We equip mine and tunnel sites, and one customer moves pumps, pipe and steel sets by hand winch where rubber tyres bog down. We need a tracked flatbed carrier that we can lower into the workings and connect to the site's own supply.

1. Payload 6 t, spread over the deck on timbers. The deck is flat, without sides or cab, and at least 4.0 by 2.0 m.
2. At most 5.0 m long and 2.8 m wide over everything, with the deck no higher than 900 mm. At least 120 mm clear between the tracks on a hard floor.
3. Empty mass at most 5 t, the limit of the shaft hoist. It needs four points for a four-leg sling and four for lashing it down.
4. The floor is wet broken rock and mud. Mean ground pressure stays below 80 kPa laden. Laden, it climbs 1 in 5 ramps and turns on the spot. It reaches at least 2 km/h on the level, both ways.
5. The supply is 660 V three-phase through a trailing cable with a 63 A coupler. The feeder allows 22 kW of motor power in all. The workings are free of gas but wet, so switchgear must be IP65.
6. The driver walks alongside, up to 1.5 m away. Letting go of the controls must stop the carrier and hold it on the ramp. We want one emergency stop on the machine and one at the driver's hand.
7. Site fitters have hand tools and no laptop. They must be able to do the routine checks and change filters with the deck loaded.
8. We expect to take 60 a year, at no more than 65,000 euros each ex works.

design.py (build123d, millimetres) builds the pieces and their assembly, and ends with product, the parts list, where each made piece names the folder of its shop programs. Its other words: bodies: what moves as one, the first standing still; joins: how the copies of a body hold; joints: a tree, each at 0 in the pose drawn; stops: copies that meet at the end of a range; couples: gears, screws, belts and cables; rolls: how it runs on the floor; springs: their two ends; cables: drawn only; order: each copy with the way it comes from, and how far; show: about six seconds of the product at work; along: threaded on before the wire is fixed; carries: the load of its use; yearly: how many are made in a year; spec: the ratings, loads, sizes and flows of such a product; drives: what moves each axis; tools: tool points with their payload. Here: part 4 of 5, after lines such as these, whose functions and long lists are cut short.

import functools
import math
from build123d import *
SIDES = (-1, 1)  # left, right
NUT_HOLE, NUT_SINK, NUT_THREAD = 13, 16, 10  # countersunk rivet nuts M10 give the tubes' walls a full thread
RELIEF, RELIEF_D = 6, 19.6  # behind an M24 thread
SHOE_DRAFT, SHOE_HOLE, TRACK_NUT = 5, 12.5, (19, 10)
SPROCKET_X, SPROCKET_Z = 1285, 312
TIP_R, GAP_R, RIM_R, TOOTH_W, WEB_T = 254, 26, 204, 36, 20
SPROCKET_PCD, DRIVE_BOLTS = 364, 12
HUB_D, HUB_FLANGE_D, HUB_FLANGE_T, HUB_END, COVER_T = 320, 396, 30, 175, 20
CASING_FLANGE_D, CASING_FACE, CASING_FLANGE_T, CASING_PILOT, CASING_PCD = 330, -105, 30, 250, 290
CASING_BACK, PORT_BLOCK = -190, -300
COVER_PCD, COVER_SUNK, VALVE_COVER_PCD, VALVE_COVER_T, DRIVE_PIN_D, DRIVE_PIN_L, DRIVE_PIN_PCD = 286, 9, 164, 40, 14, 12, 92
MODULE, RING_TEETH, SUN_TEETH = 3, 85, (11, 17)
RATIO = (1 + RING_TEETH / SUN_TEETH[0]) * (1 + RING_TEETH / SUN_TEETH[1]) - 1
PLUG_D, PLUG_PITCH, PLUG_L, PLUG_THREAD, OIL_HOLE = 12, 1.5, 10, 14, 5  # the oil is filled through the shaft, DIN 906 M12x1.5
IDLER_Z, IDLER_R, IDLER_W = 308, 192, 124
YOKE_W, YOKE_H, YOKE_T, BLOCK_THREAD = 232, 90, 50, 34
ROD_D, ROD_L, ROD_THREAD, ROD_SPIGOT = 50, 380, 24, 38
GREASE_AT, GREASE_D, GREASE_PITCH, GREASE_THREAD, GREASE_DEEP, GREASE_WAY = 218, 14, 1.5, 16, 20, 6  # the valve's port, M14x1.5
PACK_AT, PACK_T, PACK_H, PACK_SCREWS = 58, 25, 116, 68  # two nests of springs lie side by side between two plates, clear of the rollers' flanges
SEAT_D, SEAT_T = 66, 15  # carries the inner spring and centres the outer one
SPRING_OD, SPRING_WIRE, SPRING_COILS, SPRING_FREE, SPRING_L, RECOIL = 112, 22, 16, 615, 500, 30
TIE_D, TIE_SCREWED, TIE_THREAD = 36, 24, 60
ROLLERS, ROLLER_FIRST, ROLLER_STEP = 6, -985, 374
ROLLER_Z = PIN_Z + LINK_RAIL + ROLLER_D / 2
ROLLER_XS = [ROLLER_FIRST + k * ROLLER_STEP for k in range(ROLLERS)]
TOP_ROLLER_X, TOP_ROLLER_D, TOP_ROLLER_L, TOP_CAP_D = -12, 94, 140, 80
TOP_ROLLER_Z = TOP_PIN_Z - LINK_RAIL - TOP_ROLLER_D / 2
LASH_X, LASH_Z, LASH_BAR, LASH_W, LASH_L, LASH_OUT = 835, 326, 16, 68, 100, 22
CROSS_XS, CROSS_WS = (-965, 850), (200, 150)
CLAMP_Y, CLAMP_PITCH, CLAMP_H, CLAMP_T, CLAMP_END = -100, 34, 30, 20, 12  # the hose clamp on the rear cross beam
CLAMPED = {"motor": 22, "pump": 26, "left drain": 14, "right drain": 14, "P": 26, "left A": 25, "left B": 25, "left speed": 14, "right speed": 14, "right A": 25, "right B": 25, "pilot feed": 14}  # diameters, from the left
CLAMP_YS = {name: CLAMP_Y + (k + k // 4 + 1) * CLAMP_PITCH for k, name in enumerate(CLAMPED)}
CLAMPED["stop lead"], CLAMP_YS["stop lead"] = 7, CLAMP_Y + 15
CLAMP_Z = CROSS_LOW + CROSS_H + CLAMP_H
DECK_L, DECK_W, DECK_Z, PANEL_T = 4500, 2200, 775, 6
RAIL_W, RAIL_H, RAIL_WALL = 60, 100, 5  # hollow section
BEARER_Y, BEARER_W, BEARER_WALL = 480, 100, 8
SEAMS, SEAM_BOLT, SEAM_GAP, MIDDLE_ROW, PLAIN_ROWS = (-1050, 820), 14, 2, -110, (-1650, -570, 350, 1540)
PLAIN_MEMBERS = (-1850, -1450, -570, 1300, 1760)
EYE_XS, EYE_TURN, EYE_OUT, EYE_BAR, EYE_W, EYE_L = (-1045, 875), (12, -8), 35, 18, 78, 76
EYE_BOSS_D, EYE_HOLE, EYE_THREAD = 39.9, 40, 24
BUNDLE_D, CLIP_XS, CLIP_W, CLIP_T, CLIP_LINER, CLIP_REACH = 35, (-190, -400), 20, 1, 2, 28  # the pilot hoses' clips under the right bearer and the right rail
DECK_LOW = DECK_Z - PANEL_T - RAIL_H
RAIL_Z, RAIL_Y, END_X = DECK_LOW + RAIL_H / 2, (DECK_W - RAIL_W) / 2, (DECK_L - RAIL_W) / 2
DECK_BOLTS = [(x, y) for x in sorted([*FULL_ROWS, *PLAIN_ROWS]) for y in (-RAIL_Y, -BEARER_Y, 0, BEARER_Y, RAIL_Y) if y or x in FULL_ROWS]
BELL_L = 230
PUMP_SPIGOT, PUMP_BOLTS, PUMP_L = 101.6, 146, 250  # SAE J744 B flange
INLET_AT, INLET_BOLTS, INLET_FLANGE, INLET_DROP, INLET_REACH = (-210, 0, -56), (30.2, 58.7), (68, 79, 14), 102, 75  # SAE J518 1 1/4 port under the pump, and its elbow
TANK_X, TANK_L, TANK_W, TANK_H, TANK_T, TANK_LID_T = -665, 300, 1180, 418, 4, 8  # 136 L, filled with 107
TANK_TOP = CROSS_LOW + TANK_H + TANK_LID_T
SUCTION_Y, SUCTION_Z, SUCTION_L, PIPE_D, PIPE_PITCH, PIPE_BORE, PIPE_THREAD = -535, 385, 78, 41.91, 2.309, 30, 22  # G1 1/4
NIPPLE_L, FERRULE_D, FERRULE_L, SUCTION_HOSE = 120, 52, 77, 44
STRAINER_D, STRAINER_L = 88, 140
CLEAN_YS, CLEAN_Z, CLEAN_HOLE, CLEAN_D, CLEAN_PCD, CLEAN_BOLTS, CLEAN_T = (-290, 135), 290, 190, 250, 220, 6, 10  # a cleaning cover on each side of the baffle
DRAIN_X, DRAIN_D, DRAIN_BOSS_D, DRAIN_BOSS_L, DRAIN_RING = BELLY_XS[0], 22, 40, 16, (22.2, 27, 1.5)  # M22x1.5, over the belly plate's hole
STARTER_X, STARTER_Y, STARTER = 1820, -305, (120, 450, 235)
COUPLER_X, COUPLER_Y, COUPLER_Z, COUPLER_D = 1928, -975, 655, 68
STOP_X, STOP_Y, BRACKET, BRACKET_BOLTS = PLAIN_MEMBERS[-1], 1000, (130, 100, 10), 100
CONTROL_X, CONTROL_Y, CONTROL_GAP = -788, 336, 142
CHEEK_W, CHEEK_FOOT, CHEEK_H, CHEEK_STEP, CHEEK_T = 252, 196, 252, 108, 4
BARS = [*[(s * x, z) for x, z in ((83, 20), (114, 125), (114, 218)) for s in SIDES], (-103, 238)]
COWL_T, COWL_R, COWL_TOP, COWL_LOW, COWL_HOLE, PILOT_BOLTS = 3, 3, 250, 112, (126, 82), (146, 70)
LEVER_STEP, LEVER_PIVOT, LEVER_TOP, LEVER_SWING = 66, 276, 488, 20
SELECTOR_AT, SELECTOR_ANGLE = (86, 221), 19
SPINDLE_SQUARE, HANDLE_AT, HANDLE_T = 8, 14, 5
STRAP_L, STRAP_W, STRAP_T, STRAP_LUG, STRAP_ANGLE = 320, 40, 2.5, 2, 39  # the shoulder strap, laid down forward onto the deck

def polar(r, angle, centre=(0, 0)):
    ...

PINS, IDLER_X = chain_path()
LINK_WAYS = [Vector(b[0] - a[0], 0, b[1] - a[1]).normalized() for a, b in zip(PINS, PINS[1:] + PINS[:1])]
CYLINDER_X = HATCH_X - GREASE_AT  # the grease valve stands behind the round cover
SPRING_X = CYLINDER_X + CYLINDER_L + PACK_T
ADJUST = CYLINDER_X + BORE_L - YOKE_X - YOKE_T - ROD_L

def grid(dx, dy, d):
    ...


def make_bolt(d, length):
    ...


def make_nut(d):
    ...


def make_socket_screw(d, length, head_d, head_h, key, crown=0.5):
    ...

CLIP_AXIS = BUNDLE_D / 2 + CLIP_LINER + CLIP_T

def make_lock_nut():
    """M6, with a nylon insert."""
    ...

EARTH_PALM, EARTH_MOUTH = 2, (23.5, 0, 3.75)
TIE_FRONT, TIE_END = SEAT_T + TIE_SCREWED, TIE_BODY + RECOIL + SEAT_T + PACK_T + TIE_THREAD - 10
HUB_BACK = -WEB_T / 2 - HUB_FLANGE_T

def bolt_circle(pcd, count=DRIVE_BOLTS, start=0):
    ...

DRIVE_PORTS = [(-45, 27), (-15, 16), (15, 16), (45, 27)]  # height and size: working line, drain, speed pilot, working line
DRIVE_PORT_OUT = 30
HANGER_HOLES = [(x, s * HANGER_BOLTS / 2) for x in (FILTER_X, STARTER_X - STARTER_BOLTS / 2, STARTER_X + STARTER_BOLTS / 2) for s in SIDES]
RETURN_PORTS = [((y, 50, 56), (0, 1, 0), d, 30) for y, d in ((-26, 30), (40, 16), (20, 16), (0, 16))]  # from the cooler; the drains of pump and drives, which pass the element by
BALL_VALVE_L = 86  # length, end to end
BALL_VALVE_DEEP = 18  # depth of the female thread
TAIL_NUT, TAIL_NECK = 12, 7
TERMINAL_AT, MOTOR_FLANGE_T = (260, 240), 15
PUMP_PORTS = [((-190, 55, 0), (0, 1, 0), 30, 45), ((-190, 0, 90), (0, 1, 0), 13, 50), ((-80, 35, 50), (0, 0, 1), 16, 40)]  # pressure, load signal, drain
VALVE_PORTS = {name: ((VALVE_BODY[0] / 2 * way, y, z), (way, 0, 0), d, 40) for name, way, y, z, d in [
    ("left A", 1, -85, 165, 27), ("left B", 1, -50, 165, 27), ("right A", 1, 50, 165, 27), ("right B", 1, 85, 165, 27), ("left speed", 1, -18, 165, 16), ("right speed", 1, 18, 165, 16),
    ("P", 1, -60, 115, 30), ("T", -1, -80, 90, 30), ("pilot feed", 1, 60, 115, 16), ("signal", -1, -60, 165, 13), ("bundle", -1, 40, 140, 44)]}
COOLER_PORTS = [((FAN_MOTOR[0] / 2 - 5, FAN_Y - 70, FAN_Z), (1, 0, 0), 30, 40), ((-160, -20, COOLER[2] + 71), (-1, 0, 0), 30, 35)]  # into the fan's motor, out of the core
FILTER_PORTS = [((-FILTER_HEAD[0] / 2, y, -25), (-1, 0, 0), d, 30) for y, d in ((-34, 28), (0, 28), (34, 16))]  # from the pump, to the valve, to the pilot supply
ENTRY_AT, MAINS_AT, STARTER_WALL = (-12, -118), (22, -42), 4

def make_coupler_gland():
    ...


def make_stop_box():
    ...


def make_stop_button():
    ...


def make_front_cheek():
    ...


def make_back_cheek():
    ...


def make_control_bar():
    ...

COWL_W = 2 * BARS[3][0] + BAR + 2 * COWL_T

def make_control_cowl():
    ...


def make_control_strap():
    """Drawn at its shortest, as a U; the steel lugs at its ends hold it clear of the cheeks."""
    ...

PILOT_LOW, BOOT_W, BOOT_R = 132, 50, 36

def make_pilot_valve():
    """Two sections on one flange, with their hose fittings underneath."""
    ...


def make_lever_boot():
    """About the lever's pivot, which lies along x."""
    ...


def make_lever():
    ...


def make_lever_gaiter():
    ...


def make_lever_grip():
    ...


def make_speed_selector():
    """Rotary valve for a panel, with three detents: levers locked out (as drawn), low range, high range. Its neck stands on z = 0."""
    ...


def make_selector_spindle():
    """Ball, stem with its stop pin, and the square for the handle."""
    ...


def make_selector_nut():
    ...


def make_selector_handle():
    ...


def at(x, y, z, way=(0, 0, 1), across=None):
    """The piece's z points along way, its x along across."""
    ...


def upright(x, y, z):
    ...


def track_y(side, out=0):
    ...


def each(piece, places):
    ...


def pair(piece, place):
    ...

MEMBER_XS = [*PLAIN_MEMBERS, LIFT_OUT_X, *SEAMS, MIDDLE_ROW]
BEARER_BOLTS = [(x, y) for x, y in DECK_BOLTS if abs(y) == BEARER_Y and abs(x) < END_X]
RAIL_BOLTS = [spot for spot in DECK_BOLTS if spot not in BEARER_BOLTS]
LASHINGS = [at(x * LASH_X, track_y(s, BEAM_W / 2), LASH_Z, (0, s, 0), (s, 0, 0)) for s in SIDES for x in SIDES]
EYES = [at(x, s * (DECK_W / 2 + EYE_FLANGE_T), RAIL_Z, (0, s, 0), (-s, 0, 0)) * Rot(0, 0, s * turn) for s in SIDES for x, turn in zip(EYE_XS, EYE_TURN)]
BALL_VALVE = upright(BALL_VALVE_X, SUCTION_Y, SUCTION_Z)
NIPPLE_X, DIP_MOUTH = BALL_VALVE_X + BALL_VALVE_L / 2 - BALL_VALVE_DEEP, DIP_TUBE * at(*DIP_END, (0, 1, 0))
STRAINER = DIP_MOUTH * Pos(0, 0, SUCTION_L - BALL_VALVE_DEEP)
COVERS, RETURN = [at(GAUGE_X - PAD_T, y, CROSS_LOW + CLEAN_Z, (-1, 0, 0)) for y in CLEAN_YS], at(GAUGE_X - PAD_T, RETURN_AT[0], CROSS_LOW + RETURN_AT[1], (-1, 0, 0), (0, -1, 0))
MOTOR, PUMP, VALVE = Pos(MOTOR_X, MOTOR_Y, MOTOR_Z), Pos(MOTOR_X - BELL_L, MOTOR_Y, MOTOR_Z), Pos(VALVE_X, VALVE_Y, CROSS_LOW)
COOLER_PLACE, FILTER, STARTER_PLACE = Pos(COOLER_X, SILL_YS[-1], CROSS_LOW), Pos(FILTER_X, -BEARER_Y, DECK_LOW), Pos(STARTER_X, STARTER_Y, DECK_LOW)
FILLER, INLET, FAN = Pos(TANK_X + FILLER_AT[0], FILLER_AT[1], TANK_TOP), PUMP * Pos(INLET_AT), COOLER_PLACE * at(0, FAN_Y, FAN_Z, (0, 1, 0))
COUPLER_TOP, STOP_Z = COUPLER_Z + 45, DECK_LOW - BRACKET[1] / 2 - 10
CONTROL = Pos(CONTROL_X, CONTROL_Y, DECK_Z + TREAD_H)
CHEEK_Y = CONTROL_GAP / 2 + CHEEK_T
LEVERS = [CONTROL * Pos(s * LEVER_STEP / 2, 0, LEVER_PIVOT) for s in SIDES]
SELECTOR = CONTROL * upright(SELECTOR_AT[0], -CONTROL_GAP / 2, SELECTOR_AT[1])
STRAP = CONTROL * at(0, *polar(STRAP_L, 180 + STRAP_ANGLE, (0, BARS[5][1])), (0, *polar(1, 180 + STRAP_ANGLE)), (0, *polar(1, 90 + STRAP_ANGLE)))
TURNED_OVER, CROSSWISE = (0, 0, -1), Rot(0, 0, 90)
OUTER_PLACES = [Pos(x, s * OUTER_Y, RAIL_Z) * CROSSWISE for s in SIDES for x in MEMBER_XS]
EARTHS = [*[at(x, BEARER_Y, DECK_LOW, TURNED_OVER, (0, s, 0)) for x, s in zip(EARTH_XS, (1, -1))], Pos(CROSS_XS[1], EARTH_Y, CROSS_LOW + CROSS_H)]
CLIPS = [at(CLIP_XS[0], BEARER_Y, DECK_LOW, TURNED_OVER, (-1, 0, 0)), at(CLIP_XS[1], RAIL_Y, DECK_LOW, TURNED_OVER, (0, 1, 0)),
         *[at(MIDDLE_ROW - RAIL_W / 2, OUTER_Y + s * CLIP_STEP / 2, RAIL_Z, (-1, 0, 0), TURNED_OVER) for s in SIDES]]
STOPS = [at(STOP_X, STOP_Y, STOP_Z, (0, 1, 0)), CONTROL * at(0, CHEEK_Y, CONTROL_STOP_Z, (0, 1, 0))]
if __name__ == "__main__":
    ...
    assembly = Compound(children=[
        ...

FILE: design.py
        *pair(make_coupler_gland(), lambda k: at(COUPLER_X + k * 85, COUPLER_Y, COUPLER_Z, (k, 0, 0))),  # Coupler gland
        *pair(make_bolt(8, 16), lambda s: at(COUPLER_X, COUPLER_Y + s * BRACKET_BOLTS / 2, COUPLER_TOP - 6, TURNED_OVER)),  # Coupler bolt
        *each(make_stop_box(), STOPS),  # Stop box
        *each(make_stop_button(), STOPS),  # Stop button
        *each(make_bolt(8, 16), [place * Pos(s * BRACKET_BOLTS / 2, 0, 5) for place in STOPS for s in SIDES]),  # Stop bolt
        *pair(make_nut(8), lambda s: STOPS[1] * at(s * BRACKET_BOLTS / 2, 0, -CHEEK_T, TURNED_OVER)),  # Stop nut
        CONTROL * upright(0, CHEEK_T / 2 - CHEEK_Y, 0) * make_front_cheek(),  # Front cheek-1
        CONTROL * upright(0, CHEEK_Y - CHEEK_T / 2, 0) * make_back_cheek(),  # Back cheek-1
        *each(make_control_bar(), [CONTROL * upright(x, 0, z) for x, z in BARS]),  # Control bar
        *each(make_socket_screw(8, 16, 14, 4.4, 5, 4), [CONTROL * at(x, s * CHEEK_Y, z, (0, s, 0)) for s in SIDES for x, z in BARS]),  # Cheek screw
        CONTROL * Pos(0, 0, COWL_TOP) * make_control_cowl(),  # Control cowl-1
        *pair(make_socket_screw(6, 12, 10.5, 3.3, 4, 3), lambda s: CONTROL * at(s * COWL_W / 2, 0, BARS[3][1], (s, 0, 0))),  # Cowl screw
        STRAP * make_control_strap(),  # Control strap-1
        *pair(make_socket_screw(6, 16, 10.5, 3.3, 4, 3), lambda s: CONTROL * at(s * (COWL_W / 2 + STRAP_LUG + STRAP_T), 0, BARS[5][1], (s, 0, 0))),  # Strap screw
        CONTROL * make_pilot_valve(),  # Pilot valve-1
        *each(make_socket_screw(6, 16, 10, 6, 5), [CONTROL * Pos(x, y, COWL_TOP + 6) for x, y, _ in grid(*PILOT_BOLTS, 0)]),  # Pilot screw
        *each(make_lock_nut(), [CONTROL * at(x, y, COWL_TOP - COWL_T, TURNED_OVER) for x, y, _ in grid(*PILOT_BOLTS, 0)]),  # Pilot nut
        *each(make_lever_boot(), LEVERS),  # Lever boot
        *each(make_lever(), LEVERS),  # Lever
        *each(make_lever_gaiter(), LEVERS),  # Lever gaiter
        *each(make_lever_grip(), LEVERS),  # Lever grip
        SELECTOR * make_speed_selector(),  # Speed selector-1
        SELECTOR * Pos(0, 0, CHEEK_T) * make_selector_nut(),  # Selector nut-1
        SELECTOR * make_selector_spindle(),  # Selector spindle-1
        SELECTOR * Pos(0, 0, HANDLE_AT + HANDLE_T / 2) * Rot(0, 0, -SELECTOR_ANGLE) * make_selector_handle(),  # Selector handle-1
        SELECTOR * Pos(0, 0, HANDLE_AT + HANDLE_T) * make_socket_screw(5, 10, 9.5, 2.75, 3, 2.5),  # Handle screw-1
    ])


# ---------------------------------------------------------------- product
GREY, BLACK, TRACK_BLACK, DECK_GREY = "#3f444d paint", "#202226 paint", "#16171a paint", "#4d545e paint"
S235, S355, C45, CRMO = "mild steel S235", "structural steel S355", "steel C45", "alloy steel 42CrMo4"
CHAIN = "sealed track chain, pitch 125, 54 links, with master pin, locked by a split pin at each end"
TRAVEL_DRIVE = "hydraulic travel drive, two-speed 45 cm3 piston motor with wet brake and planetary reducer 51:1, 250 bar"
PILOT = "hydraulic pilot valve, two spring-centred levers, 35 bar"
DOL = "direct-on-line starter 660 V 32 A in an IP65 steel case, with isolator, 50 A fuses, contactor, overload and earth-leakage relays and 36 V control transformer"  # for workings free of gas, like all the electrics
MAIN_MOTOR = "IEC induction motor 180L B35, 22 kW, 1470 rpm, 660 V 25 A, with winding thermostats"
OIL_COOLER = "air-oil cooler 380 x 380, 65 L/min, with 22 cm3 hydraulic fan motor, bypass valve and 80 C temperature switch"
X, Y, Z = Vector(1, 0, 0), Vector(0, 1, 0), Vector(0, 0, 1)


def made(material, finish, *names):
    return {name: {"folder": name.lower().replace(" ", "_"), "material": material, "finish": finish} for name in names}


def bought(what, finish, material="steel", **grams):
    return {name.replace("_", " "): {"bought": what, "finish": finish, "material": material, "grams": g} for name, g in grams.items()}


def standard(finish, **sizes):
    return {name.replace("_", " "): {"bought": size, "finish": finish} for name, size in sizes.items()}


def thread(male, d, pitch, start, end):
    return {"male": male, "d": d, "pitch": pitch, "from": list(start), "to": list(end)}


def run(name, count, k=0):
    """The k-th run of count copies of a piece."""
    return [f"{name}-{k * count + i + 1}" for i in range(count)]


def of(k, *names, **counts):
    """The k-th copy of each of names, and the k-th run of each of counts."""
    return [f"{name}-{k + 1}" for name in names] + [copy for name, count in counts.items() for copy in run(name.replace("_", " "), count, k)]


def put(copies, way=None, travel=100):
    copies = [copies] if isinstance(copies, str) else copies
    return {"put": copies} if way is None else {"put": copies, "from": list(way), "travel": travel}


def group(name, *steps):
    return {"group": name, "steps": list(steps)}


def joined(how, to, *copies):
    return [[copy, to, how] for copy in copies]


def hinge(name, on, moves, point, axis, **more):
    return {"name": name, "type": "hinge", "on": on, "moves": moves, "at": list(point), "axis": list(axis), **more}


pieces = {
    **made(S235, GREY, "Left track beam", "Right track beam", "Step", "Motor guard", "Adjuster cover", "Belly plate"),
    **made(S355, GREY, "Inner wall", "Cheek rib", "Front guard", "Guide bar", "Guide rail", "Roller saddle", "Bulkhead", "Frame brace", "Slot doubler", "Tail plate", "Drive plate", "Gusset", "Top roller post", "Front cross beam", "Rear cross beam", "Front post", "Rear post", "Post cap", "Sill"),
    **made(S355, BLACK, "Side rail", "Rail cap", "End rail", "Bearer", "Outer member", "Clip member", "Plain member", "Lift out member", "Cradle", "Middle member", "Seam member", "Deck foot", "Eye rib", "Eye boss", "Bracket", "Cable anchor"),
    **made(S235, DECK_GREY, "Front panel", "Second panel", "Third panel", "Fourth panel", "Rear panel"),
    **made(S235, "#55575b paint", "Tank shell", "Tank front wall", "Tank rear wall", "Tank lid", "Tank lug", "Suction pipe", "Drain boss", "Cover pad", "Filter pad"),
    **made(S235, "steel", "Dip tube", "Tank baffle", "Roller shim"),
    **made("acetal (POM)", "black plastic", "Hose clamp"),
    **made(S235, BLACK, "Front cheek", "Back cheek", "Control bar", "Control cowl", "Selector handle"),
    **made(CRMO, TRACK_BLACK, "Track shoe", "Sprocket", "Idler"),
    **made(C45, GREY, "Roller", "Top roller", "Top roller cap", "Roller collar", "Idler collar"),
    **made(C45, "steel", "Roller shaft", "Idler shaft"),
    **made(C45, "blackened steel", "Top roller shaft", "Slide block", "Grease cylinder"),
    **made(S355, "blackened steel", "Yoke", "Spring seat", "Front spring plate", "Rear spring plate"),
    **made(CRMO, "blackened steel", "Tie rod"),
    **made(C45, "chrome", "Tension rod"),
    **made("spring steel", BLACK, "Recoil spring", "Inner spring"),
    **standard(GREY, Cover_bolt="ISO4017 M8x12", Roller_bolt="ISO4017 M20x45", Roller_washer="ISO7089 M20"),  # every screw without a lock nut goes in with thread-locking compound, and so do the tension rods and tie rods
    **standard("steel", Gauge_nut="ISO4032 M10"),
    **standard(TRACK_BLACK, Shoe_bolt="ISO4017 M12x40", Sprocket_bolt="ISO4762 M16x45", Deck_bolt="ISO4017 M10x30", Drive_cover_screw="ISO4762 M8x25", Valve_cover_screw="ISO4762 M12x60"),
    **standard("zinc steel", Belly_bolt="ISO4017 M12x25", Top_roller_bolt="ISO4017 M10x20", Top_roller_nut="ISO4032 M24", Idler_set_screw="ISO4026 M12x20", Yoke_bolt="ISO4017 M16x80", Preload_nut="ISO4032 M24",
               Drive_bolt="ISO4017 M16x65", Tank_bolt="ISO4017 M12x25", Lid_bolt="ISO4017 M8x20", Filler_bolt="ISO4017 M8x12", Motor_bolt="ISO4017 M12x30", Bell_bolt="ISO4017 M16x50", Bell_nut="ISO4032 M16", Pump_bolt="ISO4017 M12x35",
               Valve_bolt="ISO4017 M12x35", Cooler_bolt="ISO4017 M12x25", Post_bolt="ISO4017 M16x30", Filter_bolt="ISO4017 M10x70", Starter_bolt="ISO4017 M10x25", Coupler_bolt="ISO4017 M8x16", Stop_bolt="ISO4017 M8x16",
               Earth_bolt="ISO4017 M8x12", Clamp_bolt="ISO4017 M8x70", Clamp_washer="ISO7089 M8", Pilot_nut="ISO7040 M6",
               Pack_screw="ISO4762 M12x50", Cleaning_bolt="ISO4017 M8x20", Elbow_screw="ISO4762 M10x25", Clip_bolt="ISO4017 M6x10", Stop_nut="ISO4032 M8",
               Handle_screw="ISO7380 M5x10", Cheek_screw="ISO7380 M8x16", Cowl_screw="ISO7380 M6x12", Strap_screw="ISO7380 M6x16", Pilot_screw="ISO4762 M6x16", Top_bearing_inner_ring="BEARING 6205", Top_bearing_outer_ring="BEARING 6205"),
    **bought("square track nut M12, 19 x 10, class 10", TRACK_BLACK, Shoe_nut=20),
    **bought("blind rivet nut M10, countersunk head, sheet 4-6.5, steel", "zinc steel", Rail_nut=10),
    **bought("blind rivet nut M10, countersunk head, sheet 6.5-9, steel", "zinc steel", Bearer_nut=11),
    **bought("steel spacer sleeve 8.4 x 12 x 60", "zinc steel", Clamp_sleeve=27),
    **bought("taper screw plug DIN906 M12x1.5, steel, hexagon socket 6", "blackened steel", S235, Oil_plug=6.9),
    **bought("screw plug DIN908 M22x1.5, steel, hexagon socket 10", "zinc steel", Drain_plug=51),
    **bought("flat sealing ring DIN 7603 22 x 27 x 1.5, copper, for M22", "copper", "copper, annealed", Drain_ring=2.5),
    **bought("bare ring terminal 16 mm2, M8", "tin", "copper, tinned", Earth_terminal=4.5),
    **standard("zinc steel", Gauge_bolt="ISO4017 M10x35"),  # the gauge comes with hollow bolts of this size and their O-rings
    **bought("large washer ISO 7093 M10", "zinc steel", Top_roller_washer=12),
    **bought("flanged bimetal track roller bush 50 x 55 x 35, flange 68 x 2.5", "bronze", "steel-backed bronze", Roller_bush=140),
    **bought("flanged bimetal idler bush 50 x 55 x 35, flange 68 x 2.5", "bronze", "steel-backed bronze", Idler_bush=140),
    **bought("half of a floating face seal 71 x 84 x 20 for track rollers, with its NBR ring", "steel", "chilled iron", Roller_seal=75),
    **bought("half of a floating face seal 71 x 84 x 20 for idlers, with its NBR ring", "steel", "chilled iron", Idler_seal=75),
    **bought("rotary shaft seal 35 x 52 x 7, type A, nbr", "black rubber", "rubber", Top_roller_seal=18),
    **bought("piston u-ring 50 x 40 x 7, polyurethane 95 Shore A, 500 bar", "black rubber", "polyurethane rubber", Piston_seal=5),
    **bought("track adjuster grease valve M14x1.5, hexagon 19, with cone seat, bleed groove and nipple, 600 bar", "zinc steel", Grease_valve=90),
    **bought("weld-on lashing point, 4 t", GREY, S355, Lashing_saddle=370, Lashing_ring=480),
    **bought("swivel hoist ring M24, side pull, 3.2 t", "zinc steel", Eye_swivel=760),
    **bought("swivel hoist ring M24, side pull, 3.2 t", "#c8202c paint", Eye_ring=530),
    **bought(CHAIN, TRACK_BLACK, "boron steel", Track_chain=230000),
    **bought(CHAIN, "zinc steel", "mild steel", Split_pin=12),
    **bought(TRAVEL_DRIVE, "#1d1d20 paint", "ductile iron", Drive_casing=40000, Drive_valve_cover=15000, Drive_hub=52000, Drive_cover=11000),
    **bought(TRAVEL_DRIVE, "steel", "case-hardened steel", Swash_plate=2400, Drive_brake=2000, Drive_rotor=7000, Rotor_bearing=230, First_carrier=3800, First_planet=2300, Second_carrier=9500, Second_planet=3100,
             Hub_bearing_inner_ring=1100, Hub_bearing_outer_ring=900, Face_seal=1200),
    **bought(MAIN_MOTOR, "#0f5a70 paint", "cast iron", Motor=130000),
    **bought(MAIN_MOTOR, "steel", Motor_rotor=55000),
    **bought("jaw coupling size 48, bores 48 and 25.4 with keyways 14 and 6.35", "steel", Coupling=5000),
    **bought("bell housing IEC 350 to SAE B", "#8c1d18 paint", "aluminium", Bell_housing=8000),
    **bought("load-sensing axial piston pump 45 cm3, 250 bar, with power limiter at 20 kW, SAE B flange, keyed shaft 25.4", BLACK, "cast iron", Pump=21000, Pump_shaft=5000),
    **bought("two-section flow-sharing valve 65 L/min, 250 bar, with relief, pilot supply, speed valve and gauge", BLACK, "ductile iron", Main_valve=45000),
    **bought(OIL_COOLER, BLACK, "aluminium", Oil_cooler=16000),
    **bought(OIL_COOLER, "black plastic", "PA6-GF30", Cooler_fan=700),
    **bought("self-sealing tank-side return filter 100 L/min, 10 micron, with drain ports, fill coupling and flange gasket", "aluminium", "aluminium", Return_filter=3000),
    **bought("tank cleaning cover 250, six holes on 220, with NBR seal", "aluminium", "aluminium", Cleaning_cover=1000),
    **bought("suction strainer G1 1/4, 88 x 140, 125 micron, 90 L/min", "zinc steel", Suction_strainer=450),
    **bought("filler breather with strainer and gasket", "zinc steel", Filler_cap=300),
    **bought("oil level and temperature gauge 127", "aluminium", "aluminium", Level_gauge=200),
    **bought("pressure and pilot filter unit, 280 bar, 65 L/min", BLACK, Pressure_filter=11000),
    **bought("ball valve G1 1/4, female, lever, DN 32, 25 bar", "nickel", "brass", Ball_valve_body=650),
    **bought("ball valve G1 1/4, female, lever, DN 32, 25 bar", "#1c56a0 plastic", Ball_valve_handle=180),
    **bought("rubber-lined P-clip 35 x 20 for M6, DIN 3016", "zinc steel", Hose_clip=35),
    **bought("barrel nipple G1 1/4 x 120", "black paint", Suction_nipple=600),
    **bought("hose tail DN 32 with swivel nut G1 1/4 and ferrule", "zinc steel", Hose_tail=750),
    **bought("hose elbow DN 32, 90 degrees, with SAE 1 1/4 flange, O-ring and ferrule", "zinc steel", Suction_elbow=1400),
    **bought(DOL, "#c9cacc paint", Starter_box=10500, Starter_door=4000),
    **bought(DOL, "black plastic", "PA6-GF30 V0", Cable_entry=500, Fused_isolator=650, Contactor=900, Overload_relay=350, Control_transformer=1800, **{"Earth-leakage relay": 250}),
    **bought("mains inlet socket for the trailing cable, 660 V 63 A, IP65, with pilot contact", "#e2531f plastic", "PA6-GF30 V0", Cable_coupler=1200),
    **bought("mains inlet socket for the trailing cable, 660 V 63 A, IP65, with pilot contact", "nickel", "brass", Coupler_gland=200),
    **bought("emergency stop station 68 x 68, IP65, 40 mm head, 2 NC, with lugs", "yellow plastic", "PC", Stop_box=170),
    **bought("emergency stop station 68 x 68, IP65, 40 mm head, 2 NC, with lugs", "red plastic", "PC", Stop_button=20),
    **bought(PILOT, "zinc steel", Pilot_valve=5500, Lever=230),
    **bought(PILOT, "black plastic", "PVC", Lever_boot=60, Lever_gaiter=20, Lever_grip=15),
    **bought("three-position rotary panel valve G1/4 with detents (pilot oil shut off and vented, low range, high range), 350 bar", "zinc steel", Speed_selector=400, Selector_spindle=50),
    **bought("panel nut M16x1", "zinc steel", Selector_nut=15),
    **bought("shoulder strap 40 mm, adjustable 0.9-1.5 m, polyamide, with steel end lugs", "black plastic", "PA6", Control_strap=160),
}
for name, threads in {
    "Drive casing": [thread(False, 16, 2, (x, y, CASING_FACE), (x, y, CASING_FACE + CASING_FLANGE_T)) for x, y in bolt_circle(CASING_PCD)]
    + [thread(False, 12, 1.75, (x, y, CASING_BACK), (x, y, CASING_BACK + 26)) for x, y in bolt_circle(VALVE_COVER_PCD, 4)],
    "Drive hub": [thread(False, 16, 2, (x, y, -WEB_T / 2), (x, y, HUB_BACK)) for x, y in bolt_circle(SPROCKET_PCD)]
    + [thread(False, 8, 1.25, (x, y, HUB_END), (x, y, HUB_END - 18)) for x, y in bolt_circle(COVER_PCD)],
    "Bell housing": [thread(False, 12, 1.75, (s * PUMP_BOLTS / 2, 0, -BELL_L), (s * PUMP_BOLTS / 2, 0, 22 - BELL_L)) for s in SIDES],
    "Ball valve body": [thread(False, PIPE_D, PIPE_PITCH, (s * BALL_VALVE_L / 2, 0, 0), (s * (BALL_VALVE_L / 2 - BALL_VALVE_DEEP), 0, 0)) for s in SIDES],
    "Shoe nut": [thread(False, 12, 1.75, (0, 0, 0), (0, 0, TRACK_NUT[1]))],
    "Hose tail": [thread(False, PIPE_D, PIPE_PITCH, (0, 0, -BALL_VALVE_DEEP), (0, 0, 0))],
    "Suction nipple": [thread(True, PIPE_D, PIPE_PITCH, (0, 0, z), (0, 0, abs(z - PIPE_THREAD))) for z in (0, NIPPLE_L)],
    "Suction strainer": [thread(False, PIPE_D, PIPE_PITCH, (0, 0, 0), (0, 0, BALL_VALVE_DEEP + 2))],
    "Pump": [thread(False, 10, 1.5, Vector(INLET_AT) + (x, y, 0), Vector(INLET_AT) + (x, y, 14)) for x, y, _ in grid(*INLET_BOLTS, 0)],
    "Oil plug": [thread(True, PLUG_D, PLUG_PITCH, (0, 0, 0), (0, 0, -PLUG_L))],
    "Suction pipe": [thread(True, PIPE_D, PIPE_PITCH, (0, 0, SUCTION_L), (0, 0, SUCTION_L - PIPE_THREAD))],
    "Grease valve": [thread(True, GREASE_D, GREASE_PITCH, (0, 0, -GREASE_D), (0, 0, 8))],
    "Drain plug": [thread(True, DRAIN_D, 1.5, (0, 0, -14), (0, 0, 0))],
    **{name: [thread(False, 10, 1.5, (0, 0, -wall - 3), (0, 0, -wall - 3 - NUT_THREAD))] for name, wall in (("Rail nut", RAIL_WALL), ("Bearer nut", BEARER_WALL))},
    "Eye swivel": [thread(True, EYE_THREAD, 3, (0, 0, -36), (0, 0, 0))],
    "Speed selector": [thread(True, 16, 1, (0, 0, 0), (0, 0, HANDLE_AT - 0.5))],
    "Selector spindle": [thread(False, 5, 0.8, (0, 0, HANDLE_AT + HANDLE_T - 0.5), (0, 0, HANDLE_AT + HANDLE_T - 13))],
    "Selector nut": [thread(False, 16, 1, (0, 0, 0), (0, 0, 8))],
    "Tension rod": [thread(True, ROD_THREAD, 3, (0, 0, -ROD_SPIGOT), (0, 0, -RELIEF))],
    "Yoke": [thread(False, ROD_THREAD, 3, (0, 0, YOKE_T / 2), (0, 0, -YOKE_T / 2))],
    "Tie rod": [thread(True, 24, 3, (0, 0, -TIE_FRONT), (0, 0, 5 - SEAT_T)), thread(True, 24, 3, (0, 0, TIE_END), (0, 0, TIE_END - TIE_THREAD))],
    "Front spring plate": [thread(False, 24, 3, (s * PACK_AT, 0, PACK_T / 2), (s * PACK_AT, 0, -PACK_T / 2)) for s in SIDES],
}.items():
    pieces[name]["threads"] = threads
pieces["Split pin"]["set"] = True  # it goes in straight, and its legs are then bent open

bodies, joins, joints, stops, couples, springs, drives, wheels = {"frame": []}, [], [], [], [], [], [], []
frame_steps, gear_steps, track_steps = [], [], []


def oil_bath(name, kind, n, count, plug, out):
    """The n-th of count rollers or idlers: what turns, what stands, their press fits, and the steps; the last fills the hub with gear oil through the shaft and plugs it."""
    wheel, shaft = of(n, kind, f"{kind} shaft")
    bushes, collars, seals, fellows = (run(f"{kind} {part}", 2, k) for part, k in (("bush", n), ("collar", n), ("seal", n), ("seal", count + n)))
    fits = joined("press", wheel, *bushes, *seals) + joined("press", shaft, *collars) + [[fellow, collar, "press"] for fellow, collar in zip(fellows, collars)]
    aside = [group(f"{name} collar {i + 1}", put(collars[i]), put(fellows[i], out * -j, 30)) for i, j in enumerate(SIDES)]
    steps = [put(wheel), *[put(copy, out * j, 60) for both in (bushes, seals) for j, copy in zip(SIDES, both)], put(shaft, out, 200), *[put(f"@{name} collar {i + 1}", out * j, 70) for i, j in enumerate(SIDES)], put(plug, out, 65)]
    return [wheel, *bushes, *seals], [shaft, *collars, *fellows, plug], fits, aside, steps

for k, (s, side) in enumerate(zip(SIDES, ("left", "right"))):
    beam, chain, out, y = f"{side.capitalize()} track beam-1", f"Track chain-{k + 1}", Y * s, track_y(s)
    (bulkhead, tail, drive_plate, guard, post, step, idler, yoke, rod, seal, cylinder, front_plate, rear_plate, valve, sprocket, hub, casing, rotor, carrier, top, stub, cap) = of(
        k, "Bulkhead", "Tail plate", "Drive plate", "Motor guard", "Top roller post", "Step", "Idler", "Yoke", "Tension rod", "Piston seal", "Grease cylinder", "Front spring plate", "Rear spring plate",
        "Grease valve", "Sprocket", "Drive hub", "Drive casing", "Drive rotor", "First carrier", "Top roller", "Top roller shaft", "Top roller cap")
    blocks, inner, outer, saddles, lashings = (run(name, 2, k) for name in ("Slide block", "Top bearing inner ring", "Top bearing outer ring", "Lashing saddle", "Lashing ring"))
    outer_springs, inner_springs, ties = (run(name, 2, k) for name in ("Recoil spring", "Inner spring", "Tie rod"))
    seats, nuts, screws = (run(name, 4, k) for name in ("Spring seat", "Preload nut", "Pack screw"))

    # The track frame is MAG welded: rails, saddles and the outer bar go on while beam and wall lie open, with no seam on a face that slides or seats
    # The wall is welded to the top from both sides, inside with a fillet of 7, before the inner bar covers that seam; the drive plate has a fillet of 14 on each side
    wall, bars, rails, skirts = f"Inner wall-{k + 1}", run("Guide bar", 2, k), run("Guide rail", 2, k), run("Front guard", 2, k)
    on_wall, on_beam = (run("Roller saddle", ROLLERS, 2 * k + i) for i in (0, 1))
    brace, doubler = of(k, "Frame brace", "Slot doubler")
    joins += joined("weld", beam, wall, bulkhead, tail, post, step, *saddles, *run("Cheek rib", 2, k), skirts[1], *bars, rails[1], *on_beam)
    joins += joined("weld", wall, bulkhead, tail, skirts[0], rails[0], *on_wall, "Front cross beam-1", "Rear cross beam-1")
    joins += joined("weld", brace, beam, wall, *rails) + joined("weld", doubler, beam, *bars)
    joins += joined("weld", drive_plate, tail, guard, *run("Gusset", 2, k)) + joined("weld", tail, *run("Gusset", 2, k))
    frame_steps += [group(f"{side} inner wall", put(wall), put(rails[0], out, 30), put(on_wall, out, 30)),
                    group(f"{side} track frame", put(beam), put(doubler, -Z, 260), put(bars[1], -Z, 260), put(rails[1], -out, 30), put(on_beam, -out, 30), put(f"@{side} inner wall", -out),
                          put(bars[0], -X, 460), put([bulkhead, brace], -Z, 260), put(tail, X), put(drive_plate, X), put(run("Gusset", 2, k), out), put(guard, -out),
                          put(post, Z), put(skirts, -Z), put([step, *run("Cheek rib", 2, k)], out), put([*saddles, *lashings], out))]

    # Travel drive and sprocket
    axle = (SPROCKET_X, y, SPROCKET_Z)
    bodies[f"{side} sprocket"] = [sprocket, hub, *of(k, "Drive cover", Sprocket_bolt=DRIVE_BOLTS, Drive_cover_screw=DRIVE_BOLTS, Hub_bearing_outer_ring=2)]
    bodies[f"{side} motor shaft"], bodies[f"{side} first carrier"] = [rotor], [carrier, *run("First planet", 3, k)]
    joints += [hinge(f"{side} {name}", "frame", f"{side} {name}", axle, -Y) for name in ("sprocket", "motor shaft", "first carrier")]
    couples += [{"follows": f"{side} first carrier", "drive": f"{side} sprocket", "ratio": -RING_TEETH / SUN_TEETH[1], "between": [run("First planet", 3, k)[0], hub], "unit": True},
                {"follows": f"{side} motor shaft", "drive": f"{side} first carrier", "ratio": RATIO * SUN_TEETH[1] / RING_TEETH, "between": [rotor, run("First planet", 3, k)[0]], "unit": True}]
    drives.append({"joint": f"{side} sprocket", "by": [casing, hub], "rated": 4800, "peak": 7600, "speed": 150, "brake": True})  # the peak is that of the low range, where the power limiter leaves both tracks 55 degrees a second; the speed is that of the high range
    unit = [casing, rotor, carrier, hub, *of(k, "Drive valve cover", "Swash plate", "Drive brake", "Second carrier", "Face seal", "Drive cover", Rotor_bearing=2, First_planet=3, Second_planet=3, Hub_bearing_inner_ring=2, Hub_bearing_outer_ring=2)]
    joins += joined("press", casing, *of(k, "Swash plate", "Second carrier"), run("Rotor bearing", 2, k)[1], *run("Hub bearing inner ring", 2, k))  # the swash plate tilts for the high range, and the carrier is splined
    joins += joined("press", f"Drive valve cover-{k + 1}", run("Rotor bearing", 2, k)[0]) + joined("press", hub, *run("Hub bearing outer ring", 2, k))
    gear_steps += [group(f"{side} travel drive, as delivered", put(unit), put(run("Drive cover screw", DRIVE_BOLTS, k), out, 40), put(run("Valve cover screw", 4, k), -out, 110)),
                   put(f"@{side} travel drive, as delivered", out, 500), put(run("Drive bolt", DRIVE_BOLTS, k), -out, 260), put(sprocket, out, 230), put(run("Sprocket bolt", DRIVE_BOLTS, k), out, 60)]

    # Tensioner: the springs give way by RECOIL; grease pushes the idler out, and let off, slackens the track by ADJUST
    # The grease shut in by the valve holds the setting, and the chain ends the stroke, of which a worn one takes 30 more
    centre, name = (IDLER_X, y, IDLER_Z), f"{side} idler"
    bodies[name], standing, fits, aside, steps = oil_bath(name, "Idler", k, 2, f"Oil plug-{2 * ROLLERS + k + 1}", out)
    bodies[f"{side} cylinder"] = [cylinder, valve, front_plate, *screws[:2], *seats[:2], *ties, *nuts]
    bodies[f"{side} yoke"] = [yoke, rod, seal, *standing, *blocks, *of(k, Idler_set_screw=2, Yoke_bolt=2)]
    joints += [{"name": f"{side} recoil", "type": "slide", "on": "frame", "moves": f"{side} cylinder", "at": [CYLINDER_X, y, IDLER_Z], "axis": [1, 0, 0], "range": [0, RECOIL]},
               {"name": f"{side} adjuster", "type": "slide", "on": f"{side} cylinder", "moves": f"{side} yoke", "at": [CYLINDER_X, y, IDLER_Z], "axis": [1, 0, 0], "range": [0, ADJUST], "holds_by": "load"},
               hinge(name, f"{side} yoke", name, centre, -Y)]
    stops += [{"joint": f"{side} recoil", "at": 0, "between": [nuts[0], rear_plate]}, {"joint": f"{side} recoil", "at": RECOIL, "between": [ties[0], seats[2]]},
              {"joint": f"{side} adjuster", "at": 0, "between": [idler, chain]}, {"joint": f"{side} adjuster", "at": ADJUST, "between": [rod, cylinder]}]
    springs += [{"copy": copy, "from": [f"{side} cylinder", [SPRING_X + inset, y + j * PACK_AT, IDLER_Z]], "to": ["frame", [SPRING_X + SPRING_L - inset, y + j * PACK_AT, IDLER_Z]]}
                for both, inset in ((outer_springs, 0), (inner_springs, SEAT_T)) for j, copy in zip(SIDES, both)]
    couples.append({"follows": name, "drive": f"{side} sprocket", "between": [idler, sprocket], "belt": chain})
    joins += fits
    gear_steps += [group(f"{side} spring pack", put(cylinder), put(front_plate, X, 20), put(screws[:2], X, 55), put(seats[:2], X, 20), put(ties, X, 45), put(inner_springs, X, 600), put(outer_springs, X, 600),
                         put(seats[2:], X, 110), put(rear_plate, X, 90), put(nuts[:2], X, 60), put(nuts[2:], X, 40)),  # a press closes the springs; the first nuts hold them, the second lock those
                   put(f"@{side} spring pack", -X, 1500), put(screws[2:], X, 55), put(valve, out, 120), *aside,
                   group(f"{side} idler unit", *steps, *[put(copy, out * j, 50) for j, copy in zip(SIDES, blocks)],
                         put(run("Idler set screw", 2, k), -X, 30), put(yoke, X, 30), put(run("Yoke bolt", 2, k), X, 85), put(rod, X, 45),
                         {"put": [seal], "in_place": "opened"}),  # stretched over the rod's end into its groove
                   put(f"@{side} idler unit", -X, 760)]

    # Rollers
    for i, x in enumerate(ROLLER_XS):
        n, name = k * ROLLERS + i, f"{side} roller {i + 1}"
        bodies[name], standing, fits, aside, steps = oil_bath(name, "Roller", n, 2 * ROLLERS, f"Oil plug-{n + 1}", out)
        joints.append(hinge(name, "frame", name, (x, y, ROLLER_Z), -Y))
        couples.append({"follows": name, "drive": f"{side} sprocket", "between": [f"Roller-{n + 1}", sprocket], "belt": chain})
        joins += fits
        gear_steps += [*aside, group(name, *steps, put(f"Roller shim-{n + 1}", -out, 10)), put(f"@{name}", -Z, 130),
                       *[put(copy, out * j, 50) for part in ("washer", "bolt") for j, copy in zip(SIDES, run(f"Roller {part}", 2, n))]]
    name, (top_seal, washer, bolt, top_nut) = f"{side} top roller", of(k, "Top roller seal", "Top roller washer", "Top roller bolt", "Top roller nut")
    bodies[name] = [top, cap, top_seal, *outer]
    joints.append(hinge(name, "frame", name, (TOP_ROLLER_X, y, TOP_ROLLER_Z), -Y))
    couples.append({"follows": name, "drive": f"{side} sprocket", "between": [top, sprocket], "belt": chain})
    joins += joined("press", top, cap, top_seal, *outer) + joined("press", stub, *inner)
    gear_steps += [group(name, put(top), *[put([inner[i], outer[i]], out * j, 50) for i, j in enumerate(SIDES)], put(top_seal, -out, 20), put(stub, -out, 130), put(washer, out, 40), put(bolt, out, 50), put(cap, out, 20)),
                   put(f"@{name}", out, 70), put(top_nut, -out, 40), put(f"Adjuster cover-{k + 1}", out, 20), put(run("Cover bolt", 2, k), out, 20)]

    track_steps += [{"put": [chain], "in_place": "wound"}, put(run("Split pin", 2, k), LINK_WAYS[-1], 60)]
    wheels.append([f"{side} sprocket", sprocket])

# Row by row, the nuts go sideways into the links' windows; then the shoes are bolted on
NORMALS = [tuple(round(v, 5) for v in way.cross(Y)) for way in LINK_WAYS]
ROWS = {normal: [i + k * len(PINS) for i, own in enumerate(NORMALS) if own == normal for k in (0, 1)] for normal in NORMALS[::-1]}
for normal, row in ROWS.items():
    track_steps += [{"put": [copy for i in row for copy in run("Shoe nut", 4, i)[j::2]], "path": [[0, 42 * s, 0], [60 * v for v in normal]]} for j, s in enumerate(SIDES)]
for normal, row in ROWS.items():
    track_steps += [put([f"Track shoe-{i + 1}" for i in row], normal, 10), put([copy for i in row for copy in run("Shoe bolt", 4, i)], normal, 45)]

# Centre frame, deck frame and tank are MAG welded
# After welding, the post caps are drilled and the deck's feet spotted through them, and the holes for the rivet nuts are spotted through the finished panels
POST_COPIES = [*run("Front post", 2), *run("Rear post", 2)]
for i, post in enumerate(POST_COPIES):
    joins += joined("weld", post, ("Front cross beam-1", "Rear cross beam-1")[i // 2], f"Post cap-{i + 1}") + joined("weld", f"Bearer-{i % 2 + 1}", f"Deck foot-{i + 1}")
joins += joined("weld", "Front cross beam-1", *run("Sill", 4)) + joined("weld", "Rear cross beam-1", *run("Sill", 4))
MIDDLE_COPIES = [*run("Plain member", len(PLAIN_MEMBERS)), "Middle member-1", *run("Seam member", 2)]
OUTER_COPIES = [*run("Outer member", len(OUTER_PLACES) - 1), "Clip member-1"]
for k in (0, 1):
    outer = OUTER_COPIES[k * len(MEMBER_XS):(k + 1) * len(MEMBER_XS)]
    joins += joined("weld", f"Bearer-{k + 1}", *MIDDLE_COPIES, *outer, *run("End rail", 2), f"Cradle-{k + 1}") + joined("weld", f"Side rail-{k + 1}", *outer, *run("End rail", 2), *of(k, Rail_cap=2, Eye_boss=2))
    joins += [[rib, on, "weld"] for j, x in enumerate(SEAMS) for rib in run("Eye rib", 2, 2 * k + j) for on in (f"Bearer-{k + 1}", outer[MEMBER_XS.index(x)])]
joins += joined("weld", "End rail-2", "Cable anchor-1") + joined("weld", "Side rail-1", "Bracket-1") + joined("weld", outer[MEMBER_XS.index(STOP_X)], "Bracket-2") + [["Lift out member-1", cradle, "rests"] for cradle in run("Cradle", 2)]
for i, (x, y) in enumerate(RAIL_BOLTS):
    tube = f"Side rail-{1 + (y > 0)}" if abs(y) == RAIL_Y else f"End rail-{1 + (x > 0)}" if abs(x) == END_X else "Middle member-1" if x == MIDDLE_ROW else f"Seam member-{1 + (x > 0)}"
    joins += joined("crimp", tube, f"Rail nut-{i + 1}")
joins += [[f"Bearer nut-{i + 1}", f"Bearer-{1 + (y > 0)}", "crimp"] for i, (x, y) in enumerate([*BEARER_BOLTS, *[(x, -BEARER_Y) for x, y in HANGER_HOLES]])]
TOP_NUTS, HANGER_NUTS = run("Bearer nut", len(BEARER_BOLTS)), run("Bearer nut", len(BEARER_BOLTS) + len(HANGER_HOLES))[len(BEARER_BOLTS):]
for wall in ("Tank front wall-1", "Tank rear wall-1"):
    joins += joined("weld", wall, "Tank shell-1", "Tank lid-1", "Tank baffle-1")
PANELS = of(0, "Front panel", "Second panel", "Third panel", "Fourth panel", "Rear panel")
joins += joined("weld", *PANELS[1:3]) + joined("weld", *PANELS[3:])
joins += joined("weld", "Tank shell-1", "Tank lid-1", "Tank baffle-1", "Drain boss-1", *run("Tank lug", 4)) + joined("weld", "Suction pipe-1", "Tank rear wall-1") + joined("weld", "Dip tube-1", *run("Suction pipe", 2))
joins += joined("weld", "Tank front wall-1", *run("Gauge nut", 2), *run("Cover pad", 2), "Filter pad-1")
joins += [[f"Lever grip-{k + 1}", f"Lever-{k + 1}", "press"] for k in (0, 1)] + joined("rests", "Second panel-1", "Front cheek-1", "Back cheek-1")

bodies["pump shaft"] = ["Motor rotor-1", "Coupling-1", "Pump shaft-1"]
joins += joined("press", "Coupling-1", "Motor rotor-1")  # a light fit: keys carry the torque
joints.append(hinge("pump", "frame", "pump shaft", MOTOR.position, X))
drives.append({"joint": "pump", "by": ["Motor-1", "Motor rotor-1"], "rated": 143, "peak": 330, "speed": 8820, "brake": False})
bodies["cooler fan"] = ["Cooler fan-1"]
joints.append(hinge("cooler fan", "frame", "cooler fan", FAN.position, Y))
drives.append({"joint": "cooler fan", "by": ["Oil cooler-1", "Cooler fan-1"], "rated": 2, "peak": 3, "speed": 16200, "brake": False})  # 2700 rpm at full flow, which moves 0.8 m3 of air a second
for k, side in enumerate(("left", "right")):
    bodies[f"{side} lever"] = of(k, "Lever", "Lever gaiter", "Lever grip")
    joints.append(hinge(f"{side} lever", "frame", f"{side} lever", LEVERS[k].position, X, range=[-LEVER_SWING, LEVER_SWING], holds_by="hand"))  # let go, the valve's springs centre it
    stops += [{"joint": f"{side} lever", "at": s * LEVER_SWING, "between": of(k, "Lever", "Lever boot")} for s in SIDES]  # the stops lie inside the valve
bodies["selector"], bodies["suction cock"] = ["Selector spindle-1", "Selector handle-1", "Handle screw-1"], ["Ball valve handle-1"]
joints += [hinge("speed range", "frame", "selector", SELECTOR.position, -Y, range=[0, 90], holds_by=["Selector spindle-1", "Speed selector-1"]),
           hinge("suction cock", "frame", "suction cock", BALL_VALVE.position, Y, range=[0, 90], holds_by=["Ball valve handle-1", "Ball valve body-1"])]
for i in range(4):
    bodies[f"lashing ring {i + 1}"], bodies[f"lifting eye {i + 1}"] = [f"Lashing ring-{i + 1}"], [f"Eye ring-{i + 1}"]
    joints += [hinge(f"lashing ring {i + 1}", "frame", f"lashing ring {i + 1}", (LASHINGS[i] * Pos(0, 0, LASH_OUT)).position, LASHINGS[i].x_axis.direction, range=[0, 170], holds_by="hand"),
               hinge(f"lifting eye {i + 1}", "frame", f"lifting eye {i + 1}", (EYES[i] * Pos(0, 0, EYE_OUT)).position, EYES[i].x_axis.direction, range=[0, 180], holds_by=of(i, "Eye ring", "Eye swivel"))]  # a friction spring in the swivel holds the ring, and the swivel also turns on its bolt

OFF_THREAD = [STRAINER.z_axis.direction * (BALL_VALVE_DEEP + 2), -X * 75]
TO_OPENING = COVERS[0].position - (STRAINER * Pos(0, 0, STRAINER_L / 2)).position - OFF_THREAD[0]
STRAINER_PATH = [list(move) for move in (*OFF_THREAD, Z * TO_OPENING.Z, Y * TO_OPENING.Y, -X * TANK_L)]

order = [
    *frame_steps,
    put(["Front cross beam-1", "Rear cross beam-1"]), put(run("Sill", 4), -Z), put("@left track frame", -Y), put("@right track frame", Y), put(POST_COPIES, Z), put(run("Post cap", 4), Z),
    *gear_steps, *track_steps,
    group("tank wall", put("Tank front wall-1"), put([*run("Cover pad", 2), "Filter pad-1"], -X, 20), put(run("Gauge nut", 2), X, 20)),
    group("tank", put("Tank shell-1"), put("Tank rear wall-1", X, 30), put("Suction pipe-1", X, 20), put("Dip tube-1", -X, 20), put("Suction pipe-2", DIP_MOUTH.z_axis.direction, 20), put("Tank baffle-1", Z, 420), put("@tank wall", -X, 30), put("Tank lid-1", Z),
          put("Drain boss-1", -Z, 20), put(run("Tank lug", 2), -X, 20), put(run("Tank lug", 2, 1), X, 20),
          {"put": ["Suction strainer-1"], "path": STRAINER_PATH},  # once the welded tank has been brushed and washed out through its openings
          put(["Ball valve body-1", "Ball valve handle-1"], X, 30), put("Suction nipple-1", X, 30), put("Level gauge-1", -X, 30), put(run("Gauge bolt", 2), -X, 40), put("Drain ring-1", -Z, 20), put("Drain plug-1", -Z, 20),
          put("Filler cap-1", Z, 100), put(run("Filler bolt", 2), Z, 30)),
    put("@tank", Z, 500), put(run("Tank bolt", 4), Z, 30),
    put([*run("Cleaning cover", 2), "Return filter-1"], -X, 240), put([*run("Cleaning bolt", 2 * CLEAN_BOLTS), *run("Lid bolt", 2)], -X, 25),
    group("motor and pump", put(["Motor-1", "Motor rotor-1"]), put("Coupling-1", -X, 80), put("Bell housing-1", -X, 230),
          *[put(nut, (0, *polar(1, 45 + 90 * i)), 50) for i, nut in enumerate(run("Bell nut", 4))], put(run("Bell bolt", 4), -X, 55), put(["Pump-1", "Pump shaft-1"], -X, 80), put(run("Pump bolt", 2), -X, 40)),
    put("@motor and pump", Z, 500), *[{"put": run("Motor bolt", 4)[i::2], "path": [[0, 0, 31], [0, 80 * s, 0], [0, 0, 400]]} for i, s in enumerate(SIDES)],
    put("Hose tail-1", X, 30), put("Suction elbow-1", -Z, 200), put(run("Elbow screw", 4), -Z, 30),
    put("Main valve-1", Z, 500), put(["Oil cooler-1", "Cooler fan-1"], Z, 500), put([*run("Valve bolt", 4), *run("Cooler bolt", 2)], Z, 45),
    put("Hose clamp-1", Z), put("Hose clamp-2", Z), *[put(run(f"Clamp {part}", 4), Z, 75) for part in ("sleeve", "washer", "bolt")], put("Earth terminal-3", Z, 20), put("Earth bolt-3", Z, 20),
    put(run("Belly plate", 2), -Z), put(run("Belly bolt", 16), -Z, 30),
    *[group(f"side rail {k + 1}", put(f"Side rail-{k + 1}"), put(run("Eye boss", 2, k), Y * s), *[put(cap, X * j, 20) for j, cap in zip(SIDES, run("Rail cap", 2, k))]) for k, s in enumerate(SIDES)],  # both ends of the bosses lie open to the torch
    group("deck", put(run("Bearer", 2)), put([*MIDDLE_COPIES, *OUTER_COPIES, *run("End rail", 2)], Z, 120), put(run("Eye rib", 8), Z, 120), put("@side rail 1", -Y, 30), put("@side rail 2", Y, 30), put([*run("Deck foot", 4), "Cable anchor-1"], -Z),
          *[put([f"Bracket-{k + 1}", f"Cradle-{k + 1}"], -Y * s, 20) for k, s in enumerate(SIDES)], put([*run("Rail nut", len(RAIL_BOLTS)), *TOP_NUTS], Z, 30), put(HANGER_NUTS, -Z, 30),
          *[put(run(name, 2, k), way, 20) for k, way in enumerate((-Z, -X)) for name in ("Hose clip", "Clip bolt")]),
    put("@deck", Z, 200), put("Lift out member-1", Z, 120), put(run("Earth terminal", 2), -Z, 20), put(run("Earth bolt", 2), -Z, 20),
    *[{"put": run("Post bolt", 8, i), "path": [[0, 0, -35], [1600 * s, 0, 0]]} for i, s in enumerate(SIDES)],
    put("Pressure filter-1", -Z), put(run("Filter bolt", 2), -Z, 75),
    put([f"{name}-1" for name in ("Starter box", "Starter door", "Cable entry", "Fused isolator", "Contactor", "Overload relay", "Earth-leakage relay", "Control transformer")], -Z), put(run("Starter bolt", 4), -Z, 30),
    put(["Cable coupler-1", *run("Coupler gland", 2)], -Z), put(run("Coupler bolt", 2), -Z, 20), put(["Stop box-1", "Stop button-1"], Y), put(run("Stop bolt", 2), Y, 20),
    *[put(of(i, "Eye swivel", "Eye ring"), Y * SIDES[i // 2], 50) for i in range(4)],
    group("middle panel", put(PANELS[1]), put(PANELS[2], X, 20)), group("rear panel", put(PANELS[3]), put(PANELS[4], X, 20)),
    put(PANELS[0], Z), put("@middle panel", Z), put("@rear panel", Z), put(run("Deck bolt", len(DECK_BOLTS)), Z, 35),
    group("cowl and valve", put("Control cowl-1"), put(["Pilot valve-1", *of(0, Lever=2, Lever_boot=2, Lever_gaiter=2, Lever_grip=2)], Z, 220), put(run("Pilot screw", 4), Z, 20), put(run("Pilot nut", 4), -Z, 20)),
    group("back cheek", put("Back cheek-1"), put(["Stop box-2", "Stop button-2"], Y, 20), put(run("Stop bolt", 2, 1), Y, 20), put(run("Stop nut", 2), -Y, 20)),
    group("pilot control", put("Front cheek-1"), put(run("Control bar", len(BARS)), Y, 20), put(run("Cheek screw", len(BARS)), -Y, 20),
          put(["Speed selector-1", "Selector spindle-1"], Y, 30), put("Selector nut-1", -Y, 20), put("Selector handle-1", -Y, 20), put("Handle screw-1", -Y, 20),
          put("@back cheek", Y, 20), put(run("Cheek screw", len(BARS), 1), Y, 20), put("@cowl and valve", Z, 220), put("Control strap-1", -Z), *[put(of(i, "Cowl screw", "Strap screw"), X * s, 20) for i, s in enumerate(SIDES)]),
    put("@pilot control", Z),
]


def mouth(place, port):
    """Where a hose leaves a stub, and which way."""
    spot, way, d, length = port
    end = place * Plane(Vector(spot) + Vector(way) * length, z_dir=way).location
    return end.position, end.z_axis.direction


def lead(d, start, *between, end, finish="black rubber"):
    """A hose or cable from one mouth through points to another; it passes each point halfway between the directions from the one before and to the one after, and the hose clamp along x."""
    points = [Vector(start[0]), *map(Vector, between), Vector(end[0])]
    ways = [Vector(start[1]), *[((b - a).normalized() + (c - b).normalized()).normalized() for a, b, c in zip(points, points[1:], points[2:])], -Vector(end[1])]
    ways = [X * math.copysign(1, way.X) if p.Z == CLAMP_Z and abs(p.X - CROSS_XS[1]) <= CLAMP_T else way for p, way in zip(points, ways)]
    return {"d": d, "finish": finish, "through": [["frame", list(p), list(way)] for p, way in zip(points, ways)]}


def drive_port(s, i):
    return Vector(SPROCKET_X, track_y(s, PORT_BLOCK - DRIVE_PORT_OUT), SPROCKET_Z + DRIVE_PORTS[i][0]), Y * -s


def valve_port(name):
    return mouth(VALVE, VALVE_PORTS[name])


def gear(y, z, way, x=STARTER_X):
    return Vector(x, STARTER_Y + y, DECK_LOW + z), way


def clamped(name, way=1):
    """The way through the hose clamp, toward the rear (way = -1: the front)."""
    return [(CROSS_XS[1] + way * k * CLAMP_T, CLAMP_YS[name], CLAMP_Z) for k in SIDES]


def valve_hose(name, *between, end, ahead=()):
    return lead(CLAMPED[name], valve_port(name), *ahead, *clamped(name), *between, end=end)


def earth_terminal(i):
    return (EARTHS[i] * Pos(EARTH_MOUTH)).position, EARTHS[i].x_axis.direction


LID_HOSE_Z = TANK_TOP + 25


def over_lid(i):
    """The way of a returning hose across the tank's lid, and round its front edge into the filter."""
    end, r = mouth(RETURN, RETURN_PORTS[i])[0], 90
    return [(TANK_X - 40, end.Y, LID_HOSE_Z), *[(x, end.Y, z) for x, z in (polar(r, a, (end.X + r, LID_HOSE_Z - r)) for a in (90, 120, 150))]]


def clipped(i, way):
    """The way through a hose clip."""
    middle = (CLIPS[i] * Pos(CLIP_REACH, 0, CLIP_AXIS)).position
    return [middle + way * k * CLIP_W for k in (-1, 0, 1)]


# The pilot hoses cross the track clipped to a cross member, above its lower edge, and wind up round the rail inside the lifting eyes' width
# Their spare length lies in two oval turns behind the control, so that the driver can walk 2 m off
COIL_AT, COIL_RS, COIL_Z, COIL_RISE = (-850, 750), (140, 175), DECK_Z + 20, 40
COIL = [(COIL_AT[0] - polar(COIL_RS[0], a)[0], COIL_AT[1] - polar(COIL_RS[1], a)[1], COIL_Z + COIL_RISE * a / 360) for a in range(0, 721, 30)]
BUNDLE = [*clipped(0, Y), (-212, 545, 651), (-178, 615, 676), *clipped(2, Y), *clipped(3, Y), (-175, 965, 675), (-222, 1035, 650), (-298, 1082, 646), *clipped(1, -X),
          (-560, 1110, 650), (-690, 1120, 672), (-780, 1125, 730), (-865, 1113, 790), (-950, 1030, 806), (-985, 890, COIL_Z + 2),
          *COIL, (-945, 625, 878), (-850, 545, 872), (-796, 455, 848)]
SUCTION_END = Vector(NIPPLE_X + NIPPLE_L + TAIL_NUT + TAIL_NECK + FERRULE_L, SUCTION_Y, SUCTION_Z)
EARTH_GREEN = "#5aa02c plastic"

# Supply: 660 V three-phase, 25 A, by trailing cable to the coupler; 4 x 6 mm2 from there to the fused isolator, contactor and overload relay, and on to the motor (22 kW).
# Earth: the fourth core goes to the starter's case and to the motor; 16 mm2 straps lead on from the case to the deck, and from the deck to the chassis.
# Control: 36 V 2 A from the starter's transformer. In series with the contactor's coil lie both stop buttons, the cooler's temperature switch, the motor's thermostats (two more cores in its cable)
# and the coupler's pilot contact. The lead to the driver's stop runs in the pilot hoses' sleeve. There is no board or solenoid.
# Oil: strainer, suction cock, pump (65 L/min, 250 bar), pressure filter, main valve, the two drives, fan motor, cooler, return filter. The drives' counterbalance valves release their brakes.
# Pilot oil: 35 bar from the main valve, through one sleeved bundle to the selector, which shuts it off from the levers until a range is chosen, and back to the spools and the drives' swash plates.
cables = [
    lead(SUCTION_HOSE, (SUCTION_END, X), (-80, -503, 355), (-38, -422, 285), (-92, -320, 232), end=(INLET.position + Vector(INLET_REACH + FERRULE_L, 0, -INLET_DROP), X)),
    lead(26, mouth(PUMP, PUMP_PORTS[0]), (-220, -30, 440), (100, 5, 440), (450, 0, 420), *clamped("pump"), (1060, -110, 470), (1320, -440, 600), end=mouth(FILTER, FILTER_PORTS[0])),
    valve_hose("P", (1050, 60, 480), (1310, -350, 610), end=mouth(FILTER, FILTER_PORTS[1]), ahead=[(640, 140, 350)]),
    valve_hose("pilot feed", (1010, 320, 480), (1340, -300, 635), end=mouth(FILTER, FILTER_PORTS[2])),
    lead(28, valve_port("T"), end=mouth(COOLER_PLACE, COOLER_PORTS[0])),
    lead(28, mouth(COOLER_PLACE, COOLER_PORTS[1]), *over_lid(0), end=mouth(RETURN, RETURN_PORTS[0])),
    lead(12, valve_port("signal"), (100, 185, 395), (-60, 90, 480), (-250, -40, 500), end=mouth(PUMP, PUMP_PORTS[1])),
    lead(14, mouth(PUMP, PUMP_PORTS[2]), (-270, -170, 600), (-440, 110, 645), (-590, 272, LID_HOSE_Z), *over_lid(1), end=mouth(RETURN, RETURN_PORTS[1])),
    valve_hose("left A", (1050, 70, 345), (1230, -190, 275), end=drive_port(-1, 0)),
    valve_hose("left B", (1080, 120, 385), (1255, -130, 362), end=drive_port(-1, 3)),
    valve_hose("left speed", (1110, 170, 365), (1285, -100, 327), end=drive_port(-1, 2)),
    valve_hose("right A", (1030, 290, 345), (1200, 330, 275), end=drive_port(1, 0)),
    valve_hose("right B", (1040, 325, 385), (1210, 350, 362), end=drive_port(1, 3)),
    valve_hose("right speed", (1060, 255, 385), (1230, 300, 330), end=drive_port(1, 2)),
    lead(14, drive_port(-1, 1), (1200, -290, 315), (1030, -50, 385), *clamped("left drain", -1), (500, 35, 470), (100, 20, 560), (-300, 170, 635), (-560, 296, LID_HOSE_Z), *over_lid(2), end=mouth(RETURN, RETURN_PORTS[2])),
    lead(14, drive_port(1, 1), (1320, 280, 330), (1250, 130, 430), (1030, 45, 425), *clamped("right drain", -1), (500, 65, 470), (100, 50, 560), (-290, 200, 635), (-550, 319, LID_HOSE_Z), *over_lid(3), end=mouth(RETURN, RETURN_PORTS[3])),
    lead(BUNDLE_D, valve_port("bundle"), (108, 320, 376), (72, 318, 465), (54, 314, 565), (-25, 313, 636), (-130, 332, 647), (-200, 390, 648), *BUNDLE, end=(CONTROL.position + Vector(0, 31, PILOT_LOW - 70), Y)),
    lead(8, (CONTROL.position + Vector(SELECTOR_AT[0], 50 - CONTROL_GAP / 2, SELECTOR_AT[1]), Y), CONTROL.position + Vector(SELECTOR_AT[0] + 6, 28, 165), CONTROL.position + Vector(SELECTOR_AT[0] + 8, 24, 105),
         end=(CONTROL.position + Vector(LEVER_STEP / 2 + 20, 20, PILOT_LOW - 70), X)),
    lead(22, ((COUPLER_X - 125, COUPLER_Y, COUPLER_Z), -X), (1733, -945, 653), (1712, -865, 650), (1780, -740, 640), (STARTER_X + MAINS_AT[0], -620, DECK_LOW + MAINS_AT[1]), (STARTER_X + MAINS_AT[0], -560, DECK_LOW + MAINS_AT[1]), end=gear(-155, MAINS_AT[1], -Y, STARTER_X + MAINS_AT[0])),
    lead(14, gear(-85, -60, Y), end=gear(-12.5, -70, -Y)),
    lead(14, gear(42.5, -95, Y), end=gear(120, -108, -Y)),
    lead(22, gear(180, -110, Y), (STARTER_X, -50, DECK_LOW - 110), (STARTER_X - 6, -10, DECK_LOW - 110), (1755, 75, 548), (1580, 80, 500), (1250, -90, 440), (1030, -90, 405), *clamped("motor", -1), end=(MOTOR.position + Vector(TERMINAL_AT[0] + 115, TERMINAL_AT[1] - 32, 0), X)),
